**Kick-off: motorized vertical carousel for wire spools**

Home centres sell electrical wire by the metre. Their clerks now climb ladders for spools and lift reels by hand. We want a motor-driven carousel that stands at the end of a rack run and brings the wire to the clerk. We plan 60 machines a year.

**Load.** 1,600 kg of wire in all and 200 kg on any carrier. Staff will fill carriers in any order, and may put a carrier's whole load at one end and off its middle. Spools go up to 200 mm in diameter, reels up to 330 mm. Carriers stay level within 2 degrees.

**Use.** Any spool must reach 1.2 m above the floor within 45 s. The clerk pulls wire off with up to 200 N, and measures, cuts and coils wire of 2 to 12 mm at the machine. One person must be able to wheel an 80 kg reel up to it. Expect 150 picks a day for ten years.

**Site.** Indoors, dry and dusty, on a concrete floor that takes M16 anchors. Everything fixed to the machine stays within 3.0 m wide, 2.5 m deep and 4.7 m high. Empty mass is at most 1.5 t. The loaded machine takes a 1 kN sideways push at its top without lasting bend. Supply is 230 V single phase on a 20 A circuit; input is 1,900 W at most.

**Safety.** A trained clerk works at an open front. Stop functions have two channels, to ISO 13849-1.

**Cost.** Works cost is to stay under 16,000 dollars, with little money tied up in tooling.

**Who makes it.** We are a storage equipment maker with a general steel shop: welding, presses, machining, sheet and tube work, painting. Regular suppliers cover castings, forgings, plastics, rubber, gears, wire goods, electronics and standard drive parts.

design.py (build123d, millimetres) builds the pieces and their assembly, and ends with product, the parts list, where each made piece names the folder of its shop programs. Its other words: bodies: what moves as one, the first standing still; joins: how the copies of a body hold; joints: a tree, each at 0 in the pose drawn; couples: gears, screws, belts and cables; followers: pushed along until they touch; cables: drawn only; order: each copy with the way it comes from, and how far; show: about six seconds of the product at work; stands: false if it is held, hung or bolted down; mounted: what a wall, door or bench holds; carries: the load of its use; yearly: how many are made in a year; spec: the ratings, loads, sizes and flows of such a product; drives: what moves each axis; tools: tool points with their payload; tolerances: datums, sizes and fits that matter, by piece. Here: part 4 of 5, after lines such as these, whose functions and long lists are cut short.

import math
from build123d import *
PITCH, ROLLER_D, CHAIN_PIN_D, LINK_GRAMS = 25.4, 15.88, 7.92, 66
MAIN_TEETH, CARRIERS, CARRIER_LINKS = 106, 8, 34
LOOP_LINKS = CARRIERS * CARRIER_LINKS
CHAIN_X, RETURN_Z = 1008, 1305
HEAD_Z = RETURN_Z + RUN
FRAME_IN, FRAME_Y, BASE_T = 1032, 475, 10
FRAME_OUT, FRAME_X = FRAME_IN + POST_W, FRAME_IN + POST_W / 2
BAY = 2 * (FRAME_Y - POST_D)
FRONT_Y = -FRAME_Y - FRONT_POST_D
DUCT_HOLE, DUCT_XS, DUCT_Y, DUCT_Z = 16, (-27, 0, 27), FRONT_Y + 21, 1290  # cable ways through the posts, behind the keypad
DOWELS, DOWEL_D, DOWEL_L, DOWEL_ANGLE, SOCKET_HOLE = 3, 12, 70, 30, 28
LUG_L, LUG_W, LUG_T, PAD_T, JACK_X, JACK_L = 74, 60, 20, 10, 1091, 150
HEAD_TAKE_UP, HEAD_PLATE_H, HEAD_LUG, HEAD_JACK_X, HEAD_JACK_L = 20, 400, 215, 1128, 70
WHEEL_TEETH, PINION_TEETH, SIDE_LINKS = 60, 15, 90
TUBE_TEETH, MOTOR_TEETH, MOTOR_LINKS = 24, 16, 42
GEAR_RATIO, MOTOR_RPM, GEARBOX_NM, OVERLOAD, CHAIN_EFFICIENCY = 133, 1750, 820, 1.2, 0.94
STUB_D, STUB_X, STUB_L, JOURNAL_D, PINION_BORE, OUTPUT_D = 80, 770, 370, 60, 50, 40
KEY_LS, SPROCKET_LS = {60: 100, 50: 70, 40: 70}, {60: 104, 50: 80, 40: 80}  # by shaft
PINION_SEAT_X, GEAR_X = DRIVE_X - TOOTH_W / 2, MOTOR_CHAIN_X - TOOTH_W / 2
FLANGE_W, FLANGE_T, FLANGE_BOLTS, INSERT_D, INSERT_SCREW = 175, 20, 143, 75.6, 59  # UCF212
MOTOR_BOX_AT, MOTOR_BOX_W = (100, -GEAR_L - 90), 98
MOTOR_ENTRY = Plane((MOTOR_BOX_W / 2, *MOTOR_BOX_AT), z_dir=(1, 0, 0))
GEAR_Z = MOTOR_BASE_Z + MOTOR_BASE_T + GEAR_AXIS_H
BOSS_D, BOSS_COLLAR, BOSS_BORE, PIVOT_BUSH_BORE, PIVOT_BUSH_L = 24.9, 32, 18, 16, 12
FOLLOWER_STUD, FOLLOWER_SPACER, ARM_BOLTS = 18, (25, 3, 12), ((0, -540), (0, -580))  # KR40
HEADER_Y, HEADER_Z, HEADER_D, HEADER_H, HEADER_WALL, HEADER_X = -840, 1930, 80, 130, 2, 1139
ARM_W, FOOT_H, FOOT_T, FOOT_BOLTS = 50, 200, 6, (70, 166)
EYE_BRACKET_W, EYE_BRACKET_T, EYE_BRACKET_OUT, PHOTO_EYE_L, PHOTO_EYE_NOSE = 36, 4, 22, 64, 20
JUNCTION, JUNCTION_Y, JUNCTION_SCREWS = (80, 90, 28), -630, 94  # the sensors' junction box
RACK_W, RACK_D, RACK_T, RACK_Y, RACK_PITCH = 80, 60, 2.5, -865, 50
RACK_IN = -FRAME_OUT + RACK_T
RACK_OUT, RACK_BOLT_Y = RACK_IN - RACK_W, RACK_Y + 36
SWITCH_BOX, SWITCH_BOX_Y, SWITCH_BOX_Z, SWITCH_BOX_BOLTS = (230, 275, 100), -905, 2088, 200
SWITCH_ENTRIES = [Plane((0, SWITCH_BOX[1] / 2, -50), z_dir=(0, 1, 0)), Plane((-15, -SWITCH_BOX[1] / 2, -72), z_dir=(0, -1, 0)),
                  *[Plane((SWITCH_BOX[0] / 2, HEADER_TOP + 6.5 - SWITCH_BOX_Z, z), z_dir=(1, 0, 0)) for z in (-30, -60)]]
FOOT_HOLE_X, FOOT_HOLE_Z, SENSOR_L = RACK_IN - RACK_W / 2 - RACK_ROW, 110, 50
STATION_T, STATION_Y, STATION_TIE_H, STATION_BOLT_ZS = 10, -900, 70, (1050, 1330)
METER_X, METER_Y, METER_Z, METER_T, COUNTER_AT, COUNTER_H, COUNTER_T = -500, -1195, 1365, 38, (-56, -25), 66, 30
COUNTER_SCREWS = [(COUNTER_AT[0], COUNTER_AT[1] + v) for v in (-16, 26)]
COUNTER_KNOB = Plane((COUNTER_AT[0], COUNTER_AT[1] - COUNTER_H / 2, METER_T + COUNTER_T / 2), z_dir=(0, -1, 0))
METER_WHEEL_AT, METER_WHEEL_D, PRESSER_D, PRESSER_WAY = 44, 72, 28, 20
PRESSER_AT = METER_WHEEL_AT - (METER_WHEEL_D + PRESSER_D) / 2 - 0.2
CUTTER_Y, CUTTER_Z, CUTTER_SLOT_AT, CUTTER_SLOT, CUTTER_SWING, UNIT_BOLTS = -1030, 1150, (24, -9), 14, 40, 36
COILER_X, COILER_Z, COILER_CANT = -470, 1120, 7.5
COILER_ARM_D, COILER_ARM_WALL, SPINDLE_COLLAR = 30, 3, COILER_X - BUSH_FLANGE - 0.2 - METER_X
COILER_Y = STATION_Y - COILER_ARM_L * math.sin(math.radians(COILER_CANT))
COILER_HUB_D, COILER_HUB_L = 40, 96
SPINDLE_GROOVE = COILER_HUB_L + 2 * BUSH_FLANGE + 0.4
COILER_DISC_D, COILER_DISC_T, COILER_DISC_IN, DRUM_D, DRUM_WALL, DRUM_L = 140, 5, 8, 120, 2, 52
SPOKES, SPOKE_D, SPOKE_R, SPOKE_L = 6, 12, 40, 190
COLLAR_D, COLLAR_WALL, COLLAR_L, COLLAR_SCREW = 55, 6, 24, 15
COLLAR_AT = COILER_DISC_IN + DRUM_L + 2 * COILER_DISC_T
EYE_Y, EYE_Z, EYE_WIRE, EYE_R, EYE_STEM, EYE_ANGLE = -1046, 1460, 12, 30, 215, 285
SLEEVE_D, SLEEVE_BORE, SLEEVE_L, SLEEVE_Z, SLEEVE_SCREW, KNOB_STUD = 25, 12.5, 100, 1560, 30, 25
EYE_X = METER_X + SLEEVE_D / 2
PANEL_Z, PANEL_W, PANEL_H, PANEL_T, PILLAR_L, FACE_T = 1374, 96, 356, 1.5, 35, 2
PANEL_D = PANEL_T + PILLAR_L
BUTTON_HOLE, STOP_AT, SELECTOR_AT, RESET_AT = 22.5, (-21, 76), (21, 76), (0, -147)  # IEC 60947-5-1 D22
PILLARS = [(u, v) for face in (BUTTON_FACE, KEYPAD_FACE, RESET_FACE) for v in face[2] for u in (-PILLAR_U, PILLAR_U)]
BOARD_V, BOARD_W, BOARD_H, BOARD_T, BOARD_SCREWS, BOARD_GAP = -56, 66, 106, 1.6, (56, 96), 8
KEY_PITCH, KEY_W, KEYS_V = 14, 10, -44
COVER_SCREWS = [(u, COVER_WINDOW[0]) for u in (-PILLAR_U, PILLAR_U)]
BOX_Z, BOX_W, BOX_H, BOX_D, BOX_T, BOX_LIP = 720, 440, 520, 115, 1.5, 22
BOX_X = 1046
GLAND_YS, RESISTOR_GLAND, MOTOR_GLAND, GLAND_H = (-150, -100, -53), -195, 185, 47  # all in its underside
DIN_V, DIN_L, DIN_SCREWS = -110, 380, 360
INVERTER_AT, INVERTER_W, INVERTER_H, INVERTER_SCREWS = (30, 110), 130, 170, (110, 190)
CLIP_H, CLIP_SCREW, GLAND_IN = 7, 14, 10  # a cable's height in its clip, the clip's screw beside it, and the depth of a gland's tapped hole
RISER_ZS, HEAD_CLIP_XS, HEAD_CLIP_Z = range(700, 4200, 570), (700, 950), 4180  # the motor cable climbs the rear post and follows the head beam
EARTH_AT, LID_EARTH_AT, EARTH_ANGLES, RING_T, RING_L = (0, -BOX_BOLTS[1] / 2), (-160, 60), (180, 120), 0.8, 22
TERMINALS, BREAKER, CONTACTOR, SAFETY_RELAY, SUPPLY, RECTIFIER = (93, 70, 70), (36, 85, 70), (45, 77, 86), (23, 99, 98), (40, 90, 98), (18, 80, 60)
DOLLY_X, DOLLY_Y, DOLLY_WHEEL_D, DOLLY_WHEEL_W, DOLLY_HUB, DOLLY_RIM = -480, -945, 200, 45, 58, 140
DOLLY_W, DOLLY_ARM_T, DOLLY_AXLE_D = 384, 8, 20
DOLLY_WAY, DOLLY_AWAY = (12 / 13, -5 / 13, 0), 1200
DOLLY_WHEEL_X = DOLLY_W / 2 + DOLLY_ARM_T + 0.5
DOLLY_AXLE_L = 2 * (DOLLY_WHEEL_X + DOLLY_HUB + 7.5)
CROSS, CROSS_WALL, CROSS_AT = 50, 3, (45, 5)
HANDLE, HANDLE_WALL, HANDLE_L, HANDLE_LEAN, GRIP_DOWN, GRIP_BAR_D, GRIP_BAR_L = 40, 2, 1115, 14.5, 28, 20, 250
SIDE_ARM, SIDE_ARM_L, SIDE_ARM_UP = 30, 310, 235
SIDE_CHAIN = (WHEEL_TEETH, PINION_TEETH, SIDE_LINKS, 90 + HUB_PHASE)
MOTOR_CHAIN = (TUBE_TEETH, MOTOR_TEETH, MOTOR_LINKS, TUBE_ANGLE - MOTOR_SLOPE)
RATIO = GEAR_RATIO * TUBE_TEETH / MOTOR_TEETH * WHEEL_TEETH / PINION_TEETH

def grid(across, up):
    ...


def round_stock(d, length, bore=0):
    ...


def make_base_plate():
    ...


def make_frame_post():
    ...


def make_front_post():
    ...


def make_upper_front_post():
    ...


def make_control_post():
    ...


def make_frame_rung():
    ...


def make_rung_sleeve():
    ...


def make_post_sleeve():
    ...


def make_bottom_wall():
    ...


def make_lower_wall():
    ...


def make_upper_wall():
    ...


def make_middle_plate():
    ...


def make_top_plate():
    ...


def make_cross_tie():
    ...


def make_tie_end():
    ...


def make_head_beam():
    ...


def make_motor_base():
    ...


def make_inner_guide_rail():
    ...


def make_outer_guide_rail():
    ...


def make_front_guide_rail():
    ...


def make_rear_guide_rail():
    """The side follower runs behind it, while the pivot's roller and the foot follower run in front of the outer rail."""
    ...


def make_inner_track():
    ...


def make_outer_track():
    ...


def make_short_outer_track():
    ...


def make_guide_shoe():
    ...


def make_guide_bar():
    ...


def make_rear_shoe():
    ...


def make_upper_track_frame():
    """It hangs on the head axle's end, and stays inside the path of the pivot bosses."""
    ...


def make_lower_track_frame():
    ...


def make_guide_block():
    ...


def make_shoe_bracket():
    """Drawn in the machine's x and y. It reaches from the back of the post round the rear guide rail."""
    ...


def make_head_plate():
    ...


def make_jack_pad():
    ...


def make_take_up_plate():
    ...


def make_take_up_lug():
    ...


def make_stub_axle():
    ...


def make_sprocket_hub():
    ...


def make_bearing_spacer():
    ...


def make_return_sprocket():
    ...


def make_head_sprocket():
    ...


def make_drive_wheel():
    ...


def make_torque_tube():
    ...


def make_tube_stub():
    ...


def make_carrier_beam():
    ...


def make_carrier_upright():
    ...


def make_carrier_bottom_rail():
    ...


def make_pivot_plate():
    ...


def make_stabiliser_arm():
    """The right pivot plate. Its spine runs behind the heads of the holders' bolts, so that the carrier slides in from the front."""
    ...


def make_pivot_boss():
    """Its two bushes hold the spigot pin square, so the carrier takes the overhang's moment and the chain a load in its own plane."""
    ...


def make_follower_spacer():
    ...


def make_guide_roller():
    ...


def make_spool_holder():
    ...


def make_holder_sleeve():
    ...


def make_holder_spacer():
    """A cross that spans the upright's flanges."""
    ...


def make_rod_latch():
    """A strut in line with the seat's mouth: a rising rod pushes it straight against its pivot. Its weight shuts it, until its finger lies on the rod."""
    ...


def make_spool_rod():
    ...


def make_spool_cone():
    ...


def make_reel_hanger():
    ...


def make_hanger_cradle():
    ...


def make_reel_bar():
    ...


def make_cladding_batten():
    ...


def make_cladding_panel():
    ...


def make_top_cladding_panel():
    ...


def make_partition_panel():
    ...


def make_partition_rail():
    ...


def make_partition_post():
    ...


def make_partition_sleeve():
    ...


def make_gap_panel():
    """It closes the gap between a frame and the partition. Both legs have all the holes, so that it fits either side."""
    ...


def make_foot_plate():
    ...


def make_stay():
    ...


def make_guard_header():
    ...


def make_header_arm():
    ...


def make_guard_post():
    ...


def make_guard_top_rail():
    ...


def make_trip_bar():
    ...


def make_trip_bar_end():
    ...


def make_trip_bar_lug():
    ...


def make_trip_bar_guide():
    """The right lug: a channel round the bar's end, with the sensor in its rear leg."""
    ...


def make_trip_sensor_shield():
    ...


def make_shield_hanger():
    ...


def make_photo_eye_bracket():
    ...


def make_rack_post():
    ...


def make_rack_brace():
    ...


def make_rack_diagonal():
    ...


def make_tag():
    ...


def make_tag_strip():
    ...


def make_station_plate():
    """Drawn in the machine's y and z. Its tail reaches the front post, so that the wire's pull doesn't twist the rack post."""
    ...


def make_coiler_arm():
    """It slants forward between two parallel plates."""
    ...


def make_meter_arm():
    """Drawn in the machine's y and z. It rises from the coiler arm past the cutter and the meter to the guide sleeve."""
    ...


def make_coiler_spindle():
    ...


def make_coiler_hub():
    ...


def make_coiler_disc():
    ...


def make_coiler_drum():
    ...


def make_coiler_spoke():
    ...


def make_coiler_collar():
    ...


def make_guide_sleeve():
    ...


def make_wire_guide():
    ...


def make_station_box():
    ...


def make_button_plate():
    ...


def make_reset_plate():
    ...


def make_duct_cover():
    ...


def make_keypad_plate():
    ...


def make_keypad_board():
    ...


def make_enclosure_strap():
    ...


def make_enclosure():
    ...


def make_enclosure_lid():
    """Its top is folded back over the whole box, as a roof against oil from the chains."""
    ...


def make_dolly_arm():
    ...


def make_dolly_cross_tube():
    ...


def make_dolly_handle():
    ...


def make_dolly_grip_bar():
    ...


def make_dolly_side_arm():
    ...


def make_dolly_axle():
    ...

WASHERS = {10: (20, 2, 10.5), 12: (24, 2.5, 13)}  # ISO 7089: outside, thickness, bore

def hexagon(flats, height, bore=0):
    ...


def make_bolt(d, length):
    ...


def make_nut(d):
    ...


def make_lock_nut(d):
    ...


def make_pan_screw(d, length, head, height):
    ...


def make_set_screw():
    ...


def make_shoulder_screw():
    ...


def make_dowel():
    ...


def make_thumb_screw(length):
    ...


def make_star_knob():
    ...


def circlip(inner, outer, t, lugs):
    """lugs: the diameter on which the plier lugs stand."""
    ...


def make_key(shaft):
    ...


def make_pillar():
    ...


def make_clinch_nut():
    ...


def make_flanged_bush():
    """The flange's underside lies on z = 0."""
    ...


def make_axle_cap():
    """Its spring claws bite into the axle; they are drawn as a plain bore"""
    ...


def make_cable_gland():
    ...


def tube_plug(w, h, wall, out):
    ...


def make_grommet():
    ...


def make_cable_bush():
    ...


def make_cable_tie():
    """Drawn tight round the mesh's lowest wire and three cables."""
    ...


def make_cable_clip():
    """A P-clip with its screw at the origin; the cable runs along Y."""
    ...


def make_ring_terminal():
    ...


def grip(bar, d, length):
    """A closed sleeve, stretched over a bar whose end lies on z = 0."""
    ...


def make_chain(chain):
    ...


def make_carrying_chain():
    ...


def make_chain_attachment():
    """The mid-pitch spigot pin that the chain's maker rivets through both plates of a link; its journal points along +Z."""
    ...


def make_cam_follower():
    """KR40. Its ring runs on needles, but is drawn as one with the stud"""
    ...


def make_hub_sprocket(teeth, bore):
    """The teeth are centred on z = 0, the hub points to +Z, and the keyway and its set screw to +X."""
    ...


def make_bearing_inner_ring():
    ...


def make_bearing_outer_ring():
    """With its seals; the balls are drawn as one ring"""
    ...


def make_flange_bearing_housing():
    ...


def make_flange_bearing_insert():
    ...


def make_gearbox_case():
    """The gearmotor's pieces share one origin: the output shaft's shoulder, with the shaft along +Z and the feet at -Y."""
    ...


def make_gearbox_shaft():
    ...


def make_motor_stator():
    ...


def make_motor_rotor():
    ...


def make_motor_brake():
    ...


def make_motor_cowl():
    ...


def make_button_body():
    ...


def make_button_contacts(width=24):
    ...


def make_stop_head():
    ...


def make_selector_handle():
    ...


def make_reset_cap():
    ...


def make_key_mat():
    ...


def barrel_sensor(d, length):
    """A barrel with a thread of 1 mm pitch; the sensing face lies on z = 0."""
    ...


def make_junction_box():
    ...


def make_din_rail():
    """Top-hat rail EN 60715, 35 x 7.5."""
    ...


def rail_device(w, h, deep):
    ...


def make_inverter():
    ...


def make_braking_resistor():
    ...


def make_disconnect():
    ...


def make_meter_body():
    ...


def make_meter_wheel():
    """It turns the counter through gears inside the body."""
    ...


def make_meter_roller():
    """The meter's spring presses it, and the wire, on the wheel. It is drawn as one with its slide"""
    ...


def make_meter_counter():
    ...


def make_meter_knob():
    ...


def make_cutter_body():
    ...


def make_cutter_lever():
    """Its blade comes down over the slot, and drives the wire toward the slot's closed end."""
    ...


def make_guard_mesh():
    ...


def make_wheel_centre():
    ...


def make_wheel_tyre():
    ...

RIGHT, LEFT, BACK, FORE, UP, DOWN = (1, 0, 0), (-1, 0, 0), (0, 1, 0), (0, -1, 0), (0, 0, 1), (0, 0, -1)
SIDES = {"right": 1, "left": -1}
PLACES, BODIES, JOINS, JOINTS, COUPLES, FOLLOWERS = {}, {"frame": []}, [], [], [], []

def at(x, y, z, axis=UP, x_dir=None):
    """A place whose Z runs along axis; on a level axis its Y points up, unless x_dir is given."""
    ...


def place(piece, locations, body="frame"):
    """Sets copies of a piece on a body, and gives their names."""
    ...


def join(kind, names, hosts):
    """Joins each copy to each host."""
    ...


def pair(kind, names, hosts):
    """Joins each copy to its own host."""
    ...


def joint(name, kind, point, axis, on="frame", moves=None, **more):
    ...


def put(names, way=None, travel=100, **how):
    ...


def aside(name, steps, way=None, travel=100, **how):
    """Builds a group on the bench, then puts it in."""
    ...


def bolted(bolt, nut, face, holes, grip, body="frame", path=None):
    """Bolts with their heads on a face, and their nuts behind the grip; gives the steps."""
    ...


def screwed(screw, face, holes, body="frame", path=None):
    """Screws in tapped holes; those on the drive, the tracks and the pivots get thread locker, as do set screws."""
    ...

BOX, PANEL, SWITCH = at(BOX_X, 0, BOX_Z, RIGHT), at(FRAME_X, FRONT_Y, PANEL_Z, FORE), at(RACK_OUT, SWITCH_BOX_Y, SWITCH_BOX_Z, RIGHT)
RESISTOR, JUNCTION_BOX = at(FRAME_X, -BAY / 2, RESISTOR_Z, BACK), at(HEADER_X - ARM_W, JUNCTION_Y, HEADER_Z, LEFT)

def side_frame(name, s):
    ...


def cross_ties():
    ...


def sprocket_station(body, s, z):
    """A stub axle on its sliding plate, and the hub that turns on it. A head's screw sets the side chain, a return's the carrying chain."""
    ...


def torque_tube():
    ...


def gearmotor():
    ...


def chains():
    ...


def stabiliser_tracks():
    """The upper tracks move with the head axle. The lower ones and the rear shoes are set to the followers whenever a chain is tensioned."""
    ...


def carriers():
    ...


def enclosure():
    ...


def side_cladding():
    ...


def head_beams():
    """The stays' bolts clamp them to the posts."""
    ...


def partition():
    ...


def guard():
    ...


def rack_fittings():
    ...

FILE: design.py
def wire_station():
    face = at(RACK_IN + STATION_T, 0, 0, RIGHT)
    plate, arm = place("Station plate", at(RACK_IN, 0, 0, RIGHT)), place("Coiler arm", face * Pos(STATION_Y, COILER_Z) * Rot(0, -COILER_CANT, 0))
    meter_arm, sleeve = place("Meter arm", at(METER_X - STATION_T, 0, 0, RIGHT)), place("Guide sleeve", Pos(EYE_X, EYE_Y, SLEEVE_Z))
    foot_seat = at(-FRAME_X, FRONT_Y, COILER_Z, FORE)
    foot = place("Foot plate", foot_seat)
    collar_face = at(METER_X + SPINDLE_COLLAR, COILER_Y, COILER_Z, RIGHT)
    spindle = place("Coiler spindle", collar_face)
    pair("weld", arm + foot + meter_arm + spindle + sleeve, plate + plate + arm + meter_arm + meter_arm)
    steps = aside("station bracket", [put(plate), put(foot, BACK), put(arm, RIGHT), put(meter_arm, RIGHT), put(spindle + sleeve, RIGHT)],
                  path=[[0, -150, 0], [20, 0, 0], [0, -400, 0]])
    steps += bolted("Bolt M8x25", "Lock nut M8", face, [(RACK_BOLT_Y, z) for z in STATION_BOLT_ZS], STATION_T + RACK_T)
    steps += screwed("Bolt M10x20", foot_seat * Pos(0, 0, FOOT_T), grid(*FOOT_BOLTS))
    steps.append(put(place("Wire guide", at(EYE_X, EYE_Y, EYE_Z, UP, LEFT)), DOWN, 120))
    steps.append(put(place("Star knob", at(EYE_X, EYE_Y - EYE_WIRE / 2 - KNOB_STUD, SLEEVE_Z + SLEEVE_SCREW, FORE)), FORE, 30))
    meter, cutter = at(METER_X, METER_Y, METER_Z, RIGHT), at(METER_X - STATION_T, CUTTER_Y, CUTTER_Z, LEFT)
    counter, knob = place("Meter counter", meter), place("Meter knob", meter * COUNTER_KNOB.location)
    join("press", knob, counter)
    unit = place("Wire meter", meter) + counter + knob + place("Meter wheel", meter * Pos(METER_WHEEL_AT, 0), "meter wheel") + place("Meter roller", meter * Pos(PRESSER_AT, 0), "meter roller")
    joint("meter wheel", "hinge", (meter * Pos(METER_WHEEL_AT, 0)).position, RIGHT)
    joint("meter roller", "slide", (meter * Pos(PRESSER_AT, 0, METER_T)).position, FORE, range=[0, PRESSER_WAY], holds_by=["Wire meter-1", "Meter roller-1"])  # by its own spring
    steps += [put(unit, RIGHT), put(place("Cutter body", cutter) + place("Cutter lever", cutter, "cutter"), LEFT)]
    steps += bolted("Screw M4x40", None, meter * Pos(0, 0, METER_T + COUNTER_T), COUNTER_SCREWS, COUNTER_T)
    for seat in (meter, cutter):
        steps += screwed("Bolt M6x20", seat * Pos(0, 0, -STATION_T) * Rot(180, 0, 0), [(0, v * UNIT_BOLTS / 2) for v in (-1, 1)])
    joint("cutter", "hinge", cutter.position, RIGHT, range=[0, CUTTER_SWING], holds_by=["Cutter body-1", "Cutter lever-1"])  # by its own spring

    axis, body = at(COILER_X, COILER_Y, COILER_Z, RIGHT), "coiler"
    drum_at = COILER_DISC_IN + COILER_DISC_T
    hub, drum, collar = place("Coiler hub", axis, body), place("Coiler drum", axis * Pos(0, 0, drum_at), body), place("Coiler collar", axis * Pos(0, 0, COLLAR_AT), body)
    discs = place("Coiler disc", [axis * Pos(0, 0, z) for z in (COILER_DISC_IN, drum_at + DRUM_L)], body)
    rays = [axis * Rot(0, 0, (k + 0.5) * 360 / SPOKES) * at(SPOKE_R, 0, z, RIGHT) for z in (COILER_DISC_IN - SPOKE_D / 2, COLLAR_AT + SPOKE_D / 2) for k in range(SPOKES)]
    spokes, grips = place("Coiler spoke", rays, body), place("Spoke grip", [ray * Pos(0, 0, SPOKE_L) for ray in rays[-2:]], body)
    bushes = place("Flanged bush", [axis * Rot(180, 0, 0), axis * Pos(0, 0, COILER_HUB_L)], body)
    join("weld", hub + drum + spokes[:SPOKES], discs[:1])
    join("weld", collar + spokes[SPOKES:], discs[1:])
    join("press", bushes, hub)
    pair("press", grips, spokes[-2:])
    joint(body, "hinge", axis.position, RIGHT, holds_by="hand")
    reel = [put(hub), put(discs[:1], LEFT), put(drum, RIGHT), put(spokes[:SPOKES], LEFT), put(bushes[:1], LEFT), put(bushes[1:], RIGHT)]
    flange = [put(discs[1:]), put(collar + spokes[SPOKES:], RIGHT)] + [put([name], Plane(ray).z_dir, 110) for name, ray in zip(grips, rays[-2:])]
    steps += aside("coiler reel", reel, RIGHT, 120) + [put(place("Shaft circlip", collar_face * Pos(0, 0, SPINDLE_GROOVE + 0.05)), RIGHT, 20)]
    steps += aside("coiler flange", flange, RIGHT)  # comes off to free the coil
    return steps + [put(place("Thumb screw M5x12", axis * at(s * COLLAR_D / 2, 0, COLLAR_AT + COLLAR_SCREW, (s, 0, 0)), body), (0, s, 0), 15) for s in (-1, 1)]


def control_station():
    steps = [put(place("Station box", PANEL), FORE)] + screwed("Pillar", PANEL * Pos(0, 0, PANEL_T), PILLARS)
    back, front = PANEL * Pos(0, 0, PANEL_D), PANEL * Pos(0, 0, PANEL_D + FACE_T)

    def button(name, spot, kind, travel):
        seat, body = front * Pos(*spot), name.lower()
        unit = place(f"{name} body", seat) + place(f"{name} head", seat, body)
        joint(body, kind, seat.position, BACK, range=travel)
        return [put(unit, FORE, 30), put(place(f"{name} contacts", seat), BACK, 30)]

    buttons = button("Stop button", STOP_AT, "slide", [0, 5]) + button("Direction switch", SELECTOR_AT, "hinge", [-45, 45])
    steps += aside("button plate", [put(place("Button plate", back))] + buttons, FORE)
    steps += aside("reset plate", [put(place("Reset plate", back))] + button("Reset button", RESET_AT, "slide", [0, 3]), FORE)
    centre = front * Pos(0, BOARD_V)
    plate, mat = place("Keypad plate", back), place("Key mat", back * Pos(0, KEYS_V))
    standoffs = place("Standoff", [centre * Pos(*spot) * Rot(180, 0, 0) for spot in grid(*BOARD_SCREWS)])
    join("press", standoffs, plate)
    join("glue", mat, plate)
    underside = centre * Pos(0, 0, -BOARD_GAP - BOARD_T)
    keypad = [put(plate), put(standoffs, FORE, 20), put(mat, BACK, 20), put(place("Keypad board", underside), BACK, 20)]
    steps += aside("keypad", keypad + screwed("Screw M3x6", underside * Rot(180, 0, 0), grid(*BOARD_SCREWS)), FORE)
    steps += [put(place("Duct cover", PANEL), FORE)] + screwed("Screw M4x8", PANEL * Pos(0, 0, FACE_T), COVER_SCREWS)
    return steps + screwed("Screw M4x8", front, PILLARS)


def reel_dolly():
    body, axle_at = "dolly", Pos(DOLLY_X, DOLLY_Y, DOLLY_WHEEL_D / 2)
    foot = axle_at * Pos(0, CROSS_AT[0], CROSS_AT[1] + CROSS / 2) * Rot(-HANDLE_LEAN, 0, 0)
    tee, side = foot * Pos(0, 0, HANDLE_L - GRIP_DOWN - 0.25), foot * at(-HANDLE / 2, 0, SIDE_ARM_UP, LEFT)
    cross = place("Dolly cross tube", axle_at * at(-DOLLY_W / 2, *CROSS_AT, RIGHT), body)
    arms = place("Dolly arm", [axle_at * at(x, 0, 0, RIGHT) for x in (DOLLY_W / 2, -DOLLY_W / 2 - DOLLY_ARM_T)], body)
    axle, handle = place("Dolly axle", axle_at * at(-DOLLY_AXLE_L / 2, 0, 0, RIGHT), body), place("Dolly handle", foot, body)
    bar = place("Dolly grip bar", tee * at(-GRIP_BAR_L / 2, 0, 0, RIGHT), body)
    side_arm, plug = place("Dolly side arm", side, body), place("Side arm plug", side * Pos(0, 0, SIDE_ARM_L), body)
    join("weld", cross + axle, arms)
    join("weld", cross + bar + side_arm, handle)
    join("press", plug, side_arm)
    joint(body, "slide", axle_at.position, DOLLY_WAY, range=[0, DOLLY_AWAY], loose=True)  # it is tipped back and wheeled off before a run, not slid
    steps = [put(cross), put(arms + handle, UP), put(axle + bar, RIGHT, DOLLY_AXLE_L), put(side_arm, LEFT), put(plug, LEFT)]
    for name, s in SIDES.items():
        out, wheel = (s, 0, 0), f"{name} dolly wheel"
        seat = axle_at * at(s * DOLLY_WHEEL_X, 0, 0, out)
        sleeve, cap = place("Dolly grip", tee * at(s * GRIP_BAR_L / 2, 0, 0, out), body), place("Axle cap", seat * Pos(0, 0, DOLLY_HUB + 0.4), body)
        pair("press", sleeve + cap, bar + axle)
        steps += [put(place("Wheel centre", seat, wheel) + place("Wheel tyre", seat, wheel), out), put(sleeve + cap, out, 110)]
        joint(wheel, "hinge", seat.position, RIGHT, body)
    return aside(body, steps, DOLLY_WAY, DOLLY_AWAY)


ORDER = [step for name, s in SIDES.items() for step in side_frame(name, s)] + cross_ties()
ORDER += [step for name, s in SIDES.items() for end, z in (("head", HEAD_Z), ("return", RETURN_Z)) for step in sprocket_station(f"{name} {end}", s, z)]
ORDER += torque_tube() + gearmotor() + chains() + stabiliser_tracks() + carriers() + enclosure() + side_cladding() + head_beams() + partition() + guard()
ORDER += rack_fittings() + control_station() + wire_station() + reel_dolly()


def copies(piece, shape):
    return [location * shape for location in PLACES[piece]]


if __name__ == "__main__":
    assembly = Compound(children=[
        *copies("Base plate", make_base_plate()),  # Base plate
        *copies("Frame post", make_frame_post()),  # Frame post
        *copies("Frame rung", make_frame_rung()),  # Frame rung
        *copies("Take-up lug", make_take_up_lug()),  # Take-up lug
        *copies("Jack pad", make_jack_pad()),  # Jack pad
        *copies("Middle plate", make_middle_plate()),  # Middle plate
        *copies("Top plate", make_top_plate()),  # Top plate
        *copies("Bottom wall", make_bottom_wall()),  # Bottom wall
        *copies("Lower wall", make_lower_wall()),  # Lower wall
        *copies("Upper wall", make_upper_wall()),  # Upper wall
        *copies("Outer guide rail", make_outer_guide_rail()),  # Outer guide rail
        *copies("Inner guide rail", make_inner_guide_rail()),  # Inner guide rail
        *copies("Front guide rail", make_front_guide_rail()),  # Front guide rail
        *copies("Rear guide rail", make_rear_guide_rail()),  # Rear guide rail
        *copies("Guide block", make_guide_block()),  # Guide block
        *copies("Shoe bracket", make_shoe_bracket()),  # Shoe bracket
        *copies("Rung sleeve", make_rung_sleeve()),  # Rung sleeve
        *copies("Post sleeve", make_post_sleeve()),  # Post sleeve
        *copies("Control post", make_control_post()),  # Control post
        *copies("Upper front post", make_upper_front_post()),  # Upper front post
        *copies("Weld nut M10", make_nut(10)),  # Weld nut M10
        *copies("Clinch nut M4", make_clinch_nut()),  # Clinch nut M4
        *copies("Cladding batten", make_cladding_batten()),  # Cladding batten
        *copies("Enclosure strap", make_enclosure_strap()),  # Enclosure strap
        *copies("Front post", make_front_post()),  # Front post
        *copies("Rack brace", make_rack_brace()),  # Rack brace
        *copies("Rack diagonal", make_rack_diagonal()),  # Rack diagonal
        *copies("Rack post", make_rack_post()),  # Rack post
        *copies("Photo eye bracket", make_photo_eye_bracket()),  # Photo eye bracket
        *copies("Cross tie", make_cross_tie()),  # Cross tie
        *copies("Tie end", make_tie_end()),  # Tie end
        *copies("Motor base", make_motor_base()),  # Motor base
        *copies("Bolt M12x20", make_bolt(12, 20)),  # Bolt M12x20
        *copies("Head plate", make_head_plate()),  # Head plate
        *copies("Stub axle", make_stub_axle()),  # Stub axle
        *copies("Head jack screw", make_bolt(20, HEAD_JACK_L)),  # Head jack screw
        *copies("Nut M20", make_nut(20)),  # Nut M20
        *copies("Washer M12", round_stock(*WASHERS[12])),  # Washer M12
        *copies("Bolt M12x80", make_bolt(12, 80)),  # Bolt M12x80
        *copies("Lock nut M12", make_lock_nut(12)),  # Lock nut M12
        *copies("Sprocket hub", make_sprocket_hub()),  # Sprocket hub
        *copies("Bearing outer ring", make_bearing_outer_ring()),  # Bearing outer ring
        *copies("Bearing inner ring", make_bearing_inner_ring()),  # Bearing inner ring
        *copies("Bearing spacer", make_bearing_spacer()),  # Bearing spacer
        *copies("Bore circlip", circlip(87, 98.5, 3, 87)),  # Bore circlip
        *copies("Head sprocket", make_head_sprocket()),  # Head sprocket
        *copies("Bolt M10x30", make_bolt(10, 30)),  # Bolt M10x30
        *copies("Drive wheel", make_drive_wheel()),  # Drive wheel
        *copies("Dowel", make_dowel()),  # Dowel
        *copies("Axle circlip", circlip(57, 67, 2, 67)),  # Axle circlip
        *copies("Take-up plate", make_take_up_plate()),  # Take-up plate
        *copies("Take-up screw", make_bolt(20, JACK_L)),  # Take-up screw
        *copies("Return sprocket", make_return_sprocket()),  # Return sprocket
        *copies("Torque tube", make_torque_tube()),  # Torque tube
        *copies("Tube stub", make_tube_stub()),  # Tube stub
        *copies("Key 18x11", make_key(JOURNAL_D)),  # Key 18x11
        *copies("Tube sprocket", make_hub_sprocket(TUBE_TEETH, JOURNAL_D)),  # Tube sprocket
        *copies("Set screw", make_set_screw()),  # Set screw
        *copies("Flange bearing insert", make_flange_bearing_insert()),  # Flange bearing insert
        *copies("Flange bearing housing", make_flange_bearing_housing()),  # Flange bearing housing
        *copies("Key 14x9", make_key(PINION_BORE)),  # Key 14x9
        *copies("Pinion", make_hub_sprocket(PINION_TEETH, PINION_BORE)),  # Pinion
        *copies("Bolt M16x35", make_bolt(16, 35)),  # Bolt M16x35
        *copies("Gearbox case", make_gearbox_case()),  # Gearbox case
        *copies("Motor stator", make_motor_stator()),  # Motor stator
        *copies("Motor brake", make_motor_brake()),  # Motor brake
        *copies("Motor cowl", make_motor_cowl()),  # Motor cowl
        *copies("Motor rotor", make_motor_rotor()),  # Motor rotor
        *copies("Gearbox shaft", make_gearbox_shaft()),  # Gearbox shaft
        *copies("Motor sprocket", make_hub_sprocket(MOTOR_TEETH, OUTPUT_D)),  # Motor sprocket
        *copies("Cable clip", make_cable_clip()),  # Cable clip
        *copies("Cable gland", make_cable_gland()),  # Cable gland
        *copies("Bolt M12x50", make_bolt(12, 50)),  # Bolt M12x50
        *copies("Carrying chain", make_carrying_chain()),  # Carrying chain
        *copies("Side chain", make_chain(SIDE_CHAIN)),  # Side chain
        *copies("Motor chain", make_chain(MOTOR_CHAIN)),  # Motor chain
        *copies("Upper track frame", make_upper_track_frame()),  # Upper track frame
        *copies("Lower track frame", make_lower_track_frame()),  # Lower track frame
        *copies("Inner track", make_inner_track()),  # Inner track
        *copies("Outer track", make_outer_track()),  # Outer track
        *copies("Short outer track", make_short_outer_track()),  # Short outer track
        *copies("Guide shoe", make_guide_shoe()),  # Guide shoe
        *copies("Guide bar", make_guide_bar()),  # Guide bar
        *copies("Rear shoe", make_rear_shoe()),  # Rear shoe
        *copies("Washer M10", round_stock(*WASHERS[10])),  # Washer M10
        *copies("Carrier beam", make_carrier_beam()),  # Carrier beam
        *copies("Carrier upright", make_carrier_upright()),  # Carrier upright
        *copies("Carrier bottom rail", make_carrier_bottom_rail()),  # Carrier bottom rail
        *copies("Stabiliser arm", make_stabiliser_arm()),  # Stabiliser arm
        *copies("Pivot plate", make_pivot_plate()),  # Pivot plate
        *copies("Pivot boss", make_pivot_boss()),  # Pivot boss
        *copies("Pivot bush", round_stock(BOSS_BORE, PIVOT_BUSH_L, PIVOT_BUSH_BORE)),  # Pivot bush
        *copies("Pin circlip", circlip(15.2, 19.6, 1, 19.6)),  # Pin circlip
        *copies("Boss circlip", circlip(23.9, 29.9, 1.2, 29.9)),  # Boss circlip
        *copies("Cam follower", make_cam_follower()),  # Cam follower
        *copies("Follower spacer", make_follower_spacer()),  # Follower spacer
        *copies("Follower nut", hexagon(27, 15, FOLLOWER_STUD)),  # Follower nut
        *copies("Flanged bush", make_flanged_bush()),  # Flanged bush
        *copies("Guide roller", make_guide_roller()),  # Guide roller
        *copies("Shaft circlip", circlip(19, 24, 1.2, 24)),  # Shaft circlip
        *copies("Chain attachment", make_chain_attachment()),  # Chain attachment
        *copies("Spool holder", make_spool_holder()),  # Spool holder
        *copies("Holder sleeve", make_holder_sleeve()),  # Holder sleeve
        *copies("Holder spacer", make_holder_spacer()),  # Holder spacer
        *copies("Bolt M8x80", make_bolt(8, 80)),  # Bolt M8x80
        *copies("Bolt M8x100", make_bolt(8, 100)),  # Bolt M8x100
        *copies("Bolt M8x60", make_bolt(8, 60)),  # Bolt M8x60
        *copies("Lock nut M8", make_lock_nut(8)),  # Lock nut M8
        *copies("Bolt M8x65", make_bolt(8, 65)),  # Bolt M8x65
        *copies("Spool rod", make_spool_rod()),  # Spool rod
        *copies("Spool cone", make_spool_cone()),  # Spool cone
        *copies("Thumb screw M5x12", make_thumb_screw(12)),  # Thumb screw M5x12
        *copies("Rod latch", make_rod_latch()),  # Rod latch
        *copies("Thumb screw M5x10", make_thumb_screw(10)),  # Thumb screw M5x10
        *copies("Reel hanger", make_reel_hanger()),  # Reel hanger
        *copies("Hanger cradle", make_hanger_cradle()),  # Hanger cradle
        *copies("Reel bar", make_reel_bar()),  # Reel bar
        *copies("Bolt M8x12", make_bolt(8, 12)),  # Bolt M8x12
        *copies("Enclosure", make_enclosure()),  # Enclosure
        *copies("Gland nut", hexagon(22, 5, 16)),  # Gland nut
        *copies("DIN rail", make_din_rail()),  # DIN rail
        *copies("Terminal blocks", rail_device(*TERMINALS)),  # Terminal blocks
        *copies("Circuit breaker", rail_device(*BREAKER)),  # Circuit breaker
        *copies("Contactor", rail_device(*CONTACTOR)),  # Contactor
        *copies("Safety relay", rail_device(*SAFETY_RELAY)),  # Safety relay
        *copies("Hold relay", rail_device(*SAFETY_RELAY)),  # Hold relay
        *copies("Power supply", rail_device(*SUPPLY)),  # Power supply
        *copies("Brake rectifier", rail_device(*RECTIFIER)),  # Brake rectifier
        *copies("Inverter", make_inverter()),  # Inverter
        *copies("Braking resistor", make_braking_resistor()),  # Braking resistor
        *copies("Sheet screw", make_pan_screw(4.2, 9.5, 8, 3.5)),  # Sheet screw
        *copies("Cable bush", make_cable_bush()),  # Cable bush
        *copies("Bolt M6x12", make_bolt(6, 12)),  # Bolt M6x12
        *copies("Ring terminal", make_ring_terminal()),  # Ring terminal
        *copies("Earth screw", make_bolt(6, 12)),  # Earth screw
        *copies("Enclosure lid", make_enclosure_lid()),  # Enclosure lid
        *copies("Nut M6", make_nut(6)),  # Nut M6
        *copies("Cladding panel", make_cladding_panel()),  # Cladding panel
        *copies("Top cladding panel", make_top_cladding_panel()),  # Top cladding panel
        *copies("Head beam", make_head_beam()),  # Head beam
        *copies("Partition post", make_partition_post()),  # Partition post
        *copies("Stay", make_stay()),  # Stay
        *copies("Foot plate", make_foot_plate()),  # Foot plate
        *copies("Bolt M10x100", make_bolt(10, 100)),  # Bolt M10x100
        *copies("Nut M10", make_nut(10)),  # Nut M10
        *copies("Partition panel", make_partition_panel()),  # Partition panel
        *copies("Partition sleeve", make_partition_sleeve()),  # Partition sleeve
        *copies("Gap panel", make_gap_panel()),  # Gap panel
        *copies("Partition rail", make_partition_rail()),  # Partition rail
        *copies("Bolt M6x60", make_bolt(6, 60)),  # Bolt M6x60
        *copies("Lock nut M6", make_lock_nut(6)),  # Lock nut M6
        *copies("Guard header", make_guard_header()),  # Guard header
        *copies("Header arm", make_header_arm()),  # Header arm
        *copies("Guard post", make_guard_post()),  # Guard post
        *copies("Guard top rail", make_guard_top_rail()),  # Guard top rail
        *copies("Guard mesh", make_guard_mesh()),  # Guard mesh
        *copies("Trip bar lug", make_trip_bar_lug()),  # Trip bar lug
        *copies("Trip bar guide", make_trip_bar_guide()),  # Trip bar guide
        *copies("Shield hanger", make_shield_hanger()),  # Shield hanger
        *copies("Junction box", make_junction_box()),  # Junction box
        *copies("Trip sensor shield", make_trip_sensor_shield()),  # Trip sensor shield
        *copies("Header plug", tube_plug(HEADER_D, HEADER_H, HEADER_WALL, 3)),  # Header plug
        *copies("Bolt M10x20", make_bolt(10, 20)),  # Bolt M10x20
        *copies("Cable tie", make_cable_tie()),  # Cable tie
        *copies("Grommet", make_grommet()),  # Grommet
        *copies("Trip bar", make_trip_bar()),  # Trip bar
        *copies("Trip bar end", make_trip_bar_end()),  # Trip bar end
        *copies("Shoulder screw", make_shoulder_screw()),  # Shoulder screw
        *copies("Trip sensor", barrel_sensor(12, SENSOR_L)),  # Trip sensor
        *copies("Sensor nut", hexagon(18, 6, 12)),  # Sensor nut
        *copies("Tag", make_tag()),  # Tag
        *copies("Tag strip", make_tag_strip()),  # Tag strip
        *copies("Disconnect switch", make_disconnect()),  # Disconnect switch
        *copies("Screw M4x8", make_pan_screw(4, 8, 8, 3.1)),  # Screw M4x8
        *copies("Nut M4", make_nut(4)),  # Nut M4
        *copies("Bolt M8x16", make_bolt(8, 16)),  # Bolt M8x16
        *copies("Photo beam sensor", barrel_sensor(18, PHOTO_EYE_L)),  # Photo beam sensor
        *copies("Photo beam sender", barrel_sensor(18, PHOTO_EYE_L)),  # Photo beam sender
        *copies("Photo eye nut", hexagon(24, 4, 18)),  # Photo eye nut
        *copies("Station box", make_station_box()),  # Station box
        *copies("Pillar", make_pillar()),  # Pillar
        *copies("Stop button body", make_button_body()),  # Stop button body
        *copies("Stop button head", make_stop_head()),  # Stop button head
        *copies("Stop button contacts", make_button_contacts()),  # Stop button contacts
        *copies("Direction switch body", make_button_body()),  # Direction switch body
        *copies("Direction switch head", make_selector_handle()),  # Direction switch head
        *copies("Direction switch contacts", make_button_contacts(30)),  # Direction switch contacts
        *copies("Button plate", make_button_plate()),  # Button plate
        *copies("Reset plate", make_reset_plate()),  # Reset plate
        *copies("Duct cover", make_duct_cover()),  # Duct cover
        *copies("Reset button body", make_button_body()),  # Reset button body
        *copies("Reset button head", make_reset_cap()),  # Reset button head

        *copies("Reset button contacts", make_button_contacts()),  # Reset button contacts
        *copies("Keypad plate", make_keypad_plate()),  # Keypad plate
        *copies("Key mat", make_key_mat()),  # Key mat
        *copies("Standoff", round_stock(4.2, BOARD_GAP, 3)),  # Standoff
        *copies("Keypad board", make_keypad_board()),  # Keypad board
        *copies("Screw M3x6", make_pan_screw(3, 6, 5.6, 2.4)),  # Screw M3x6
        *copies("Station plate", make_station_plate()),  # Station plate
        *copies("Coiler arm", make_coiler_arm()),  # Coiler arm
        *copies("Meter arm", make_meter_arm()),  # Meter arm
        *copies("Guide sleeve", make_guide_sleeve()),  # Guide sleeve
        *copies("Coiler spindle", make_coiler_spindle()),  # Coiler spindle
        *copies("Bolt M8x25", make_bolt(8, 25)),  # Bolt M8x25
        *copies("Wire guide", make_wire_guide()),  # Wire guide
        *copies("Star knob", make_star_knob()),  # Star knob
        *copies("Wire meter", make_meter_body()),  # Wire meter
        *copies("Meter counter", make_meter_counter()),  # Meter counter
        *copies("Meter knob", make_meter_knob()),  # Meter knob
        *copies("Meter wheel", make_meter_wheel()),  # Meter wheel
        *copies("Meter roller", make_meter_roller()),  # Meter roller
        *copies("Screw M4x40", make_pan_screw(4, 40, 8, 3.1)),  # Screw M4x40
        *copies("Cutter body", make_cutter_body()),  # Cutter body
        *copies("Cutter lever", make_cutter_lever()),  # Cutter lever
        *copies("Bolt M6x20", make_bolt(6, 20)),  # Bolt M6x20
        *copies("Coiler hub", make_coiler_hub()),  # Coiler hub
        *copies("Coiler drum", make_coiler_drum()),  # Coiler drum
        *copies("Coiler collar", make_coiler_collar()),  # Coiler collar
        *copies("Coiler disc", make_coiler_disc()),  # Coiler disc
        *copies("Coiler spoke", make_coiler_spoke()),  # Coiler spoke
        *copies("Spoke grip", grip(SPOKE_D, 20, 95)),  # Spoke grip
        *copies("Dolly cross tube", make_dolly_cross_tube()),  # Dolly cross tube
        *copies("Dolly arm", make_dolly_arm()),  # Dolly arm
        *copies("Dolly axle", make_dolly_axle()),  # Dolly axle
        *copies("Dolly handle", make_dolly_handle()),  # Dolly handle
        *copies("Dolly grip bar", make_dolly_grip_bar()),  # Dolly grip bar
        *copies("Dolly side arm", make_dolly_side_arm()),  # Dolly side arm
        *copies("Side arm plug", tube_plug(SIDE_ARM, SIDE_ARM, HANDLE_WALL, 2)),  # Side arm plug
        *copies("Dolly grip", grip(GRIP_BAR_D, 28, 95)),  # Dolly grip
        *copies("Axle cap", make_axle_cap()),  # Axle cap
        *copies("Wheel centre", make_wheel_centre()),  # Wheel centre
        *copies("Wheel tyre", make_wheel_tyre()),  # Wheel tyre
    ])


# ---------------------------------------------------------------- the product

GREY, BLACK, CREAM = "#b4b6b0 paint", "#141414 paint", "#e2dcc4 paint"
S235, S355, DC01, C45 = "mild steel S235", "structural steel S355", "steel DC01", "steel C45"


def thread(male, d, pitch, start, end):
    """start and end: points, or heights on the piece's own axis."""
    start, end = ([0, 0, p] if isinstance(p, (int, float)) else list(p) for p in (start, end))
    return {"male": male, "d": d, "pitch": pitch, "from": start, "to": end}


def made(material, finish, *names):
    return {name: {"folder": name.lower().replace(" ", "_").replace("-", "_"), "material": material, "finish": finish} for name in names}


def bought(name, material, finish, grams, *threads, **more):
    return {"bought": name, "material": material, "finish": finish, "grams": grams, **({"threads": list(threads)} if threads else {}), **more}


def stock_sprocket(teeth, bore, grams):
    set_screw = thread(False, 8, 1.25, *[(bore / 2 + wall, 0, SPROCKET_LS[bore] / 2) for wall in (20, 4)])
    return bought(f"sprocket ANSI 80, {teeth} hardened teeth, bore {bore} with keyway, hub {SPROCKET_LS[bore]} long", C45, "blackened steel", grams, set_screw)


def gland_thread(entry):
    return thread(False, 16, 1.5, entry.origin, entry.origin - entry.z_dir * GLAND_IN)


def panel_button(piece, name, colour, grams):
    return {f"{piece} body": bought(name, "PA6", "black plastic", 14, thread(True, 22, 1.5, -13, 0)),
            f"{piece} head": bought(name, "PA6", f"{colour} plastic", grams),
            f"{piece} contacts": bought(name, "PA6", "grey plastic", 32, thread(False, 22, 1.5, -13, -FACE_T))}


GEARMOTOR = f"helical gearbox {GEAR_RATIO}:1, {GEARBOX_NM} N m, with brake motor 1.5 kW 230 V three-phase {MOTOR_RPM} rpm, brake 16 N m"
CARRYING_CHAIN = f"double-pitch roller chain C2080H, {LOOP_LINKS // 2} links, matched pair, with {CARRIERS} hardened spigot pins of {PIVOT_BUSH_BORE} mm"
PHOTO_BEAM = "of a through-beam safety light barrier, type 4 (IEC 61496), M18, 24 V, 10 m"
HUB_BEARING, FLANGE_BEARING = "ball bearing 6012-2RS, 60 x 95 x 18", "four-bolt flange ball bearing UCF212, bore 60"
METER, CUTTER = "wire length meter for 1 to 20 mm, with sprung pressure roller and mechanical counter", "bench cable cutter with sprung lever"
WHEEL = f"solid wheel {DOLLY_WHEEL_D} x {DOLLY_WHEEL_W}, bore 20, plain bearing, rubber, 205 kg"
UNIT_THREADS = [thread(False, 6, 1, (0, v * UNIT_BOLTS / 2, 0), (0, v * UNIT_BOLTS / 2, 14)) for v in (-1, 1)]
SWITCH_BOX_THREADS = [thread(False, 8, 1.25, *[(RACK_BOLT_Y - SWITCH_BOX_Y, v * SWITCH_BOX_BOLTS / 2, z) for z in (0, -20)]) for v in (-1, 1)]

PIECES = {
    **made(S235, GREY, "Base plate", "Frame post", "Front post", "Upper front post", "Control post", "Frame rung", "Middle plate", "Top plate", "Outer guide rail",
           "Inner guide rail", "Jack pad", "Cross tie", "Tie end", "Motor base", "Torque tube", "Rung sleeve", "Post sleeve"),
    **made(S235, GREY, "Front guide rail", "Rear guide rail", "Guide block", "Shoe bracket", "Carrier beam", "Carrier upright", "Carrier bottom rail"),
    **made(S355, GREY, "Upper track frame", "Lower track frame", "Inner track", "Outer track", "Short outer track", "Guide shoe", "Guide bar", "Rear shoe",
           "Stabiliser arm", "Pivot plate", "Pivot boss"),
    **made(S235, GREY, "Cladding batten", "Partition post", "Foot plate", "Stay", "Guard header", "Header arm", "Guard post", "Guard top rail", "Trip bar",
           "Trip bar end", "Trip bar lug", "Trip bar guide", "Trip sensor shield", "Shield hanger", "Photo eye bracket", "Rack brace", "Rack diagonal", "Enclosure strap"),
    **made(S235, GREY, "Coiler spindle", "Coiler hub", "Coiler disc", "Coiler drum", "Coiler collar", "Guide sleeve"),
    **made(S235, GREY, "Dolly arm", "Dolly cross tube", "Dolly handle", "Dolly grip bar", "Dolly side arm", "Dolly axle"),
    **made(DC01, GREY, "Bottom wall", "Lower wall", "Upper wall", "Head beam", "Cladding panel", "Top cladding panel", "Partition panel", "Partition rail", "Gap panel", "Enclosure", "Enclosure lid"),
    **made(S355, GREY, "Stub axle", "Sprocket hub", "Tube stub", "Head plate", "Take-up plate", "Take-up lug", "Rack post", "Station plate", "Coiler arm", "Meter arm", "Coiler spoke"),
    **made(C45, GREY, "Return sprocket", "Head sprocket", "Drive wheel"),
    **made(S235, BLACK, "Spool holder", "Holder spacer", "Rod latch", "Reel hanger", "Hanger cradle"),
    **made(C45, "blackened steel", "Spool rod", "Reel bar"),
    **made(S235, "zinc steel", "Bearing spacer", "Holder sleeve", "Partition sleeve", "Follower spacer"),
    **made(S355, "zinc steel", "Wire guide"),
    **made("acetal (POM)", "black plastic", "Guide roller", "Spool cone"),
    **made(DC01, BLACK, "Station box", "Reset plate", "Duct cover"),
    **made(DC01, CREAM, "Button plate", "Keypad plate", "Tag strip"),
    **made(DC01, "#f2711c paint", "Tag"),
    **made("FR4", "green plastic", "Keypad board"),
    **{name: {"bought": name.replace("Bolt", "ISO4017")} for name in PLACES if name.startswith("Bolt")},
    **{name: {"bought": name.replace("Nut", "ISO4032")} for name in PLACES if name.startswith("Nut")},
    **{name: {"bought": name.replace("Screw", "ISO7045")} for name in PLACES if name.startswith("Screw")},
    **{f"Bolt M8x{length}": {"bought": f"ISO4017 M8x{length}", "finish": "blackened steel"} for length in (60, 65, 80, 100)},
    "Lock nut M8": {"bought": "ISO7040 M8", "finish": "blackened steel"},
    "Lock nut M12": {"bought": "ISO7040 M12"},
    "Lock nut M6": {"bought": "ISO7040 M6"},
    "Washer M10": {"bought": "ISO7089 M10"},
    "Washer M12": {"bought": "ISO7089 M12"},
    "Earth screw": {"bought": "ISO4017 M6x12"},
    "Head jack screw": {"bought": f"ISO4017 M20x{HEAD_JACK_L}"},
    "Take-up screw": {"bought": f"ISO4017 M20x{JACK_L}"},
    "Dowel": {"bought": f"ISO2338 {DOWEL_D}x{DOWEL_L}"},
    "Set screw": {"bought": "ISO4026 M8x10"},
    "Sheet screw": {"bought": "TAPPING 4.2x9.5"},
    "Sensor nut": {"bought": "ISO4035 M12x1"},
    "Clinch nut M4": {"bought": "CLINCH M4"},
    "Standoff": {"bought": f"STANDOFF M3x{BOARD_GAP}"},
    "Cable gland": {"bought": "GLAND M16"},
    "Gland nut": bought("lock nut for cable gland M16 x 1.5", "PA6", "grey plastic", 1.3, thread(False, 16, 1.5, 0, 5)),
    "Grommet": bought(f"open cable grommet for a {DUCT_HOLE} mm hole", "rubber", "black rubber", 1.3),
    "Cable bush": bought(f"long sleeve grommet for a {DUCT_HOLE} mm hole", "rubber", "black rubber", 13),
    "Cable tie": bought("cable tie 4.8 wide, nylon, 220 N", "PA6", "white plastic", 0.6, flexible=True),
    "Cable clip": bought("P-clip for a 10 mm cable, nylon, hole 5", "PA6", "black plastic", 1.5),
    "Ring terminal": bought("crimp ring terminal for an M6 earth screw, 2.5 mm2", "copper", "nickel", 1.6),
    "Weld nut M10": bought("hexagon weld nut M10, plain steel", S235, GREY, 10, thread(False, 10, 1.5, 0, 8.4)),
    "Shoulder screw": bought("shoulder screw 10 x 16, M8, ISO 7379, 12.9", "alloy steel 42CrMo4", "blackened steel", 25, thread(True, 8, 1.25, 0, -13)),
    **{f"Thumb screw M5x{length}": bought(f"knurled thumb screw M5 x {length}, with collar, head 20 x 11.5", "steel", "blackened steel", 15, thread(True, 5, 0.8, 0, -length))
       for length in (10, 12)},
    "Star knob": bought(f"star knob 56, M6x{KNOB_STUD} stud", "PA6", "black plastic", 48, thread(True, 6, 1, 0, -KNOB_STUD)),
    "Pillar": bought(f"male-female hexagon standoff M4 x {PILLAR_L} + 8, 7 across flats, brass", "brass", "brass", 12,
                     thread(True, 4, 0.7, 0, -8), thread(False, 4, 0.7, PILLAR_L, PILLAR_L - 10)),
    "Axle circlip": bought("external circlip for a 60 mm shaft, 2 thick", "spring steel", "blackened steel", 13, flexible=True),
    "Bore circlip": bought("internal circlip for a 95 mm bore, 3 thick", "spring steel", "blackened steel", 38, flexible=True),
    "Boss circlip": bought("external circlip for a 25 mm shaft, 1.2 thick", "spring steel", "blackened steel", 1.9, flexible=True),
    "Pin circlip": bought("external circlip for a 16 mm shaft, 1 thick", "spring steel", "blackened steel", 0.7, flexible=True),
    "Shaft circlip": bought("external circlip for a 20 mm shaft, 1.2 thick", "spring steel", "blackened steel", 1.3, flexible=True),
    "Key 18x11": bought(f"parallel key DIN6885 A 18 x 11 x {KEY_LS[JOURNAL_D]}, steel C45", C45, "bright steel", 149),
    "Key 14x9": bought(f"parallel key DIN6885 A 14 x 9 x {KEY_LS[PINION_BORE]}, steel C45", C45, "bright steel", 66),
    "Flanged bush": bought("flanged sintered bush 20 x 26 x 20, flange 32 x 3", "sintered bronze", "bronze", 34),
    "Bearing inner ring": bought(HUB_BEARING, "bearing steel 100Cr6", "bright steel", 160),
    "Bearing outer ring": bought(HUB_BEARING, "bearing steel 100Cr6", "bright steel", 260),
    "Flange bearing housing": bought(FLANGE_BEARING, "cast iron", "green paint", 3825),
    "Flange bearing insert": bought(FLANGE_BEARING, "bearing steel 100Cr6", "bright steel", 675, thread(False, 8, 1.25, *[(d / 2, 0, INSERT_SCREW) for d in (INSERT_D, JOURNAL_D)])),
    "Carrying chain": bought(CARRYING_CHAIN, "steel", BLACK, 16800),
    "Chain attachment": bought(CARRYING_CHAIN, "steel", "bright steel", 170),
    "Pivot bush": bought(f"wrapped plain bearing bush ISO 3547, {PIVOT_BUSH_BORE} x {BOSS_BORE} x {PIVOT_BUSH_L}, bronze lined with PTFE", "phosphor bronze", "bronze", 5),
    "Cam follower": bought("sealed cam follower KR40, 40 x 20, stud M18 x 1.5, static rating 14 kN", "bearing steel 100Cr6", "bright steel", 250, thread(True, FOLLOWER_STUD, 1.5, -17.5, -36.5)),
    "Follower nut": bought("hexagon nut M18 x 1.5, ISO 8673", "steel", "zinc steel", 45, thread(False, FOLLOWER_STUD, 1.5, 0, 15)),
    "Side chain": bought(f"roller chain ANSI 80, {SIDE_LINKS} links", "steel", "blackened steel", SIDE_LINKS * LINK_GRAMS),
    "Motor chain": bought(f"roller chain ANSI 80, {MOTOR_LINKS} links", "steel", "blackened steel", MOTOR_LINKS * LINK_GRAMS),
    "Pinion": stock_sprocket(PINION_TEETH, PINION_BORE, 3200),
    "Tube sprocket": stock_sprocket(TUBE_TEETH, JOURNAL_D, 6350),
    "Motor sprocket": stock_sprocket(MOTOR_TEETH, OUTPUT_D, 3150),
    "Gearbox case": bought(GEARMOTOR, "cast iron", "#5b6770 paint", 30000),
    "Gearbox shaft": bought(GEARMOTOR, "steel", "bright steel", 2900),
    "Motor stator": bought(GEARMOTOR, "steel", "#5b6770 paint", 13000, gland_thread(MOTOR_ENTRY)),
    "Motor rotor": bought(GEARMOTOR, "steel", "bright steel", 6000),
    "Motor brake": bought(GEARMOTOR, "steel", "blackened steel", 3600),
    "Motor cowl": bought(GEARMOTOR, "steel", "#5b6770 paint", 550),
    "Guard mesh": bought("welded wire mesh panel, 3 mm wires at 100 x 148", S235, GREY, 2500),
    "Header plug": bought(f"tube end plug for tube {HEADER_H} x {HEADER_D}", "polyethylene", "#303234 plastic", 42),
    "Side arm plug": bought(f"tube end plug for tube {SIDE_ARM} x {SIDE_ARM}", "polyethylene", "black plastic", 4.9),
    "Spoke grip": bought(f"push-on grip for {SPOKE_D} mm bar", "rubber", "#d8b21a plastic", 22),
    "Dolly grip": bought(f"push-on grip for {GRIP_BAR_D} mm tube", "rubber", "black rubber", 34),
    "Wheel centre": bought(WHEEL, "PA6", "#55524c plastic", 360),
    "Wheel tyre": bought(WHEEL, "rubber", "black rubber", 720),
    "Axle cap": bought("push-on axle cap 20 mm, domed, steel", "spring steel", "chrome", 8),
    "Wire meter": bought(METER, "aluminium", GREY, 1300, *UNIT_THREADS, *[thread(False, 4, 0.7, (*spot, METER_T), (*spot, METER_T - 13)) for spot in COUNTER_SCREWS]),
    "Meter counter": bought(METER, "ABS", "#b3222a plastic", 200),
    "Meter knob": bought(METER, "ABS", "black plastic", 40),
    "Meter wheel": bought(METER, "aluminium", "aluminium", 380),
    "Meter roller": bought(METER, "steel", "bright steel", 180),
    "Cutter body": bought(CUTTER, "steel", GREY, 900, *UNIT_THREADS),
    "Cutter lever": bought(CUTTER, "steel", "#e08a1e paint", 350),
    **panel_button("Stop button", "latching mushroom emergency stop switch, 22 mm, 24 V, 2 NC", "red", 14),
    **panel_button("Direction switch", "three-way selector switch, sprung to the middle, 22 mm, 24 V, 6 NO, three each way", "black", 5),
    **panel_button("Reset button", "momentary push button switch, 22 mm, 24 V, 1 NO", "black", 2.5),
    "Key mat": bought("silicone keypad mat, 12 keys at 14 mm, self-adhesive", "silicone", "#3a3a38 plastic", 10),
    "Trip sensor": bought("inductive safety sensor M12, 24 V, range 4 mm, two outputs", "brass", "nickel", 30, thread(True, 12, 1, 0, 40)),
    "Photo beam sensor": bought(f"receiver sensor with two outputs {PHOTO_BEAM}", "brass", "nickel", 65, thread(True, 18, 1, 0, PHOTO_EYE_L - 10)),
    "Photo beam sender": bought(f"sender {PHOTO_BEAM}", "brass", "nickel", 65, thread(True, 18, 1, 0, PHOTO_EYE_L - 10)),
    "Photo eye nut": bought("sensor nut M18 x 1, 24 across flats", "brass", "nickel", 8, thread(False, 18, 1, 0, 4)),
    "Junction box": bought("sensor junction box, 24 V, four keyed M12 sockets and one M23 trunk socket", "PA6", "grey plastic", 210),
    "Disconnect switch": bought("enclosed disconnect switch 230 V 30 A with 20 A fuses, lockable, with terminals", "steel", "#9a9da0 paint", 4200,
                                *SWITCH_BOX_THREADS, *map(gland_thread, SWITCH_ENTRIES)),
    "DIN rail": bought(f"top-hat rail EN 60715 35 x 7.5, {DIN_L} long", "steel", "zinc steel", 140),
    "Inverter": bought("frequency inverter 1.5 kW, 230 V single phase in, 7.5 A out, brake chopper, torque limit, safe torque off", "ABS", "#303234 plastic", 1600),
    "Braking resistor": bought("braking resistor 100 ohm 600 W with thermal cut-out, IP54", "aluminium", "aluminium", 1100),
    "Terminal blocks": bought("rail terminal block, 15 double-deck ways of 4 mm2", "PA6", "grey plastic", 280),
    "Circuit breaker": bought("circuit breaker 2 poles C20 230 V", "PA6", "white plastic", 230),
    "Contactor": bought("contactor 18 A, coil 24 V DC, mirror contact", "PA6", "grey plastic", 360),
    "Safety relay": bought("safety relay 24 V, four two-channel inputs, monitored reset", "PA6", "yellow plastic", 200),
    "Hold relay": bought("safety relay 24 V, one two-channel input, automatic reset", "PA6", "yellow plastic", 200),
    "Power supply": bought("rail power supply 230 V to 24 V 2.5 A", "PC", "grey plastic", 330),
    "Brake rectifier": bought("brake rectifier 230 V AC to 205 V DC 1 A, with varistor", "PA6", "black plastic", 80),
}


def cable(d, colour, *corners, bend=None):
    """Straight runs from corner to corner, rounded at each."""
    points, through = [Vector(corner) for corner in corners], []
    for start, end in zip(points, points[1:]):
        way = (end - start).normalized()
        back = way * min(bend or 3.3 * d, (end - start).length / 2 - 0.5)
        through += [["frame", list(start if start is points[0] else start + back), list(way)], ["frame", list(end if end is points[-1] else end - back), list(way)]]
    return {"d": d, "finish": f"{colour} plastic", "through": through}


def in_box(u, v, w=GLAND_H):
    return (BOX * Pos(u, v, w)).position


def on_panel(u, v, w):
    return (PANEL * Pos(u, v, w)).position


def from_switch(k, out):
    """From inside one of the disconnect's glands, straight out."""
    return [(SWITCH * SWITCH_ENTRIES[k].location * Pos(0, 0, z)).position for z in (-GLAND_IN, out)]


def from_earth(k, out):
    """From the barrel of one of the earth screw's ring terminals, straight out."""
    return [(PLACES["Ring terminal"][k] * Pos(RING_L + u, 0, 3)).position for u in (0, out)]


def to_gland(lane, u):
    """Down the bay in front of the enclosure, and under it to a gland."""
    y, low = -275 - 25 * lane, -BOX_H / 2 - 85 - 20 * lane
    return [(BOX_X + GLAND_H, y, DUCT_Z - 80), in_box(y, low), in_box(u, low)]


def through_the_post(lane, device):
    """From the hand hole behind the keypad through the frame post, and on to a device's lower terminals."""
    x, down = FRAME_X + DUCT_XS[lane], to_gland(lane, GLAND_YS[lane])
    return [(x, DUCT_Y, DUCT_Z), (x, down[0][1], DUCT_Z), *down, in_box(GLAND_YS[lane], DIN_V - device[1] / 2)]


def into_the_post(lane, x, entry):
    return [(x, DUCT_Y, entry), (FRAME_X + DUCT_XS[lane], DUCT_Y, entry)]


def from_sensor(piece, k, length, out):
    """From a barrel sensor's plug, straight out."""
    return [(PLACES[piece][k] * Pos(0, 0, length + z)).position for z in (0, out)]


def to_junction(u, v, out):
    """Straight in to a socket on the junction box's face."""
    return [(JUNCTION_BOX * Pos(u, v, JUNCTION[2] + w)).position for w in (out, 0)]


def jumper(colour, start, end, turn_v, w):
    """From one device out to the level turn_v and back to another; the cores of a circuit are drawn as one lead"""
    return cable(4, colour, in_box(*start, w), in_box(start[0], turn_v, w), in_box(end[0], turn_v, w), in_box(*end, w))


def top(u, device):
    return u, DIN_V + device[1] / 2


def bottom(u, device):
    return u, DIN_V - device[1] / 2


SWITCH_BACK, BUNDLE_Z = SWITCH_BOX_Y + SWITCH_BOX[0] / 2, SWITCH_BOX_Z + SWITCH_ENTRIES[-1].origin.Y
RATED_NM = GEARBOX_NM * RATIO / GEAR_RATIO * CHAIN_EFFICIENCY  # the inverter limits the motor to 6.4 of its 8.2 N m, which is the gearbox's rating
INVERTER_LOW, INVERTER_LEFT, INVERTER_RIGHT = INVERTER_AT[1] - INVERTER_H / 2, INVERTER_AT[0] - INVERTER_W / 2, INVERTER_AT[0] + INVERTER_W / 2
MOTOR_BOX_X, MOTOR_BOX_Z = GEAR_X + MOTOR_BOX_AT[1], GEAR_Z + MOTOR_BOX_AT[0]
RISER, HEAD_RUN = (FRAME_X - CLIP_SCREW, BAY / 2 - CLIP_H), (FRAME_Y - CLIP_H, HEAD_CLIP_Z + CLIP_SCREW)
JUNCTION_X, JUNCTION_FRONT = HEADER_X - ARM_W - JUNCTION[2] / 2, JUNCTION_Y - JUNCTION[0] / 2

product = {
    "name": "Motorized vertical wire carousel",
    "yearly": 60,
    "pieces": PIECES,
    "bodies": BODIES,
    "joins": JOINS,
    # Each head's sprocket and drive wheel are timed by setting pins in the three pilot holes, turned the same way against them, and bolted to the hub.
    # The holes are then drilled and reamed H7 through all three pieces, which are marked and stay a set.
    "tolerances": {"together": [["Sprocket hub", "Head sprocket"], ["Sprocket hub", "Drive wheel"]]},
    "joints": JOINTS,
    "couples": COUPLES,
    "followers": FOLLOWERS,
    "drives": [{"joint": "main", "by": ["Motor stator-1", "Motor rotor-1"], "rated": round(RATED_NM), "peak": round(OVERLOAD * RATED_NM),
                "speed": round(6 * MOTOR_RPM / RATIO, 1), "brake": True}],
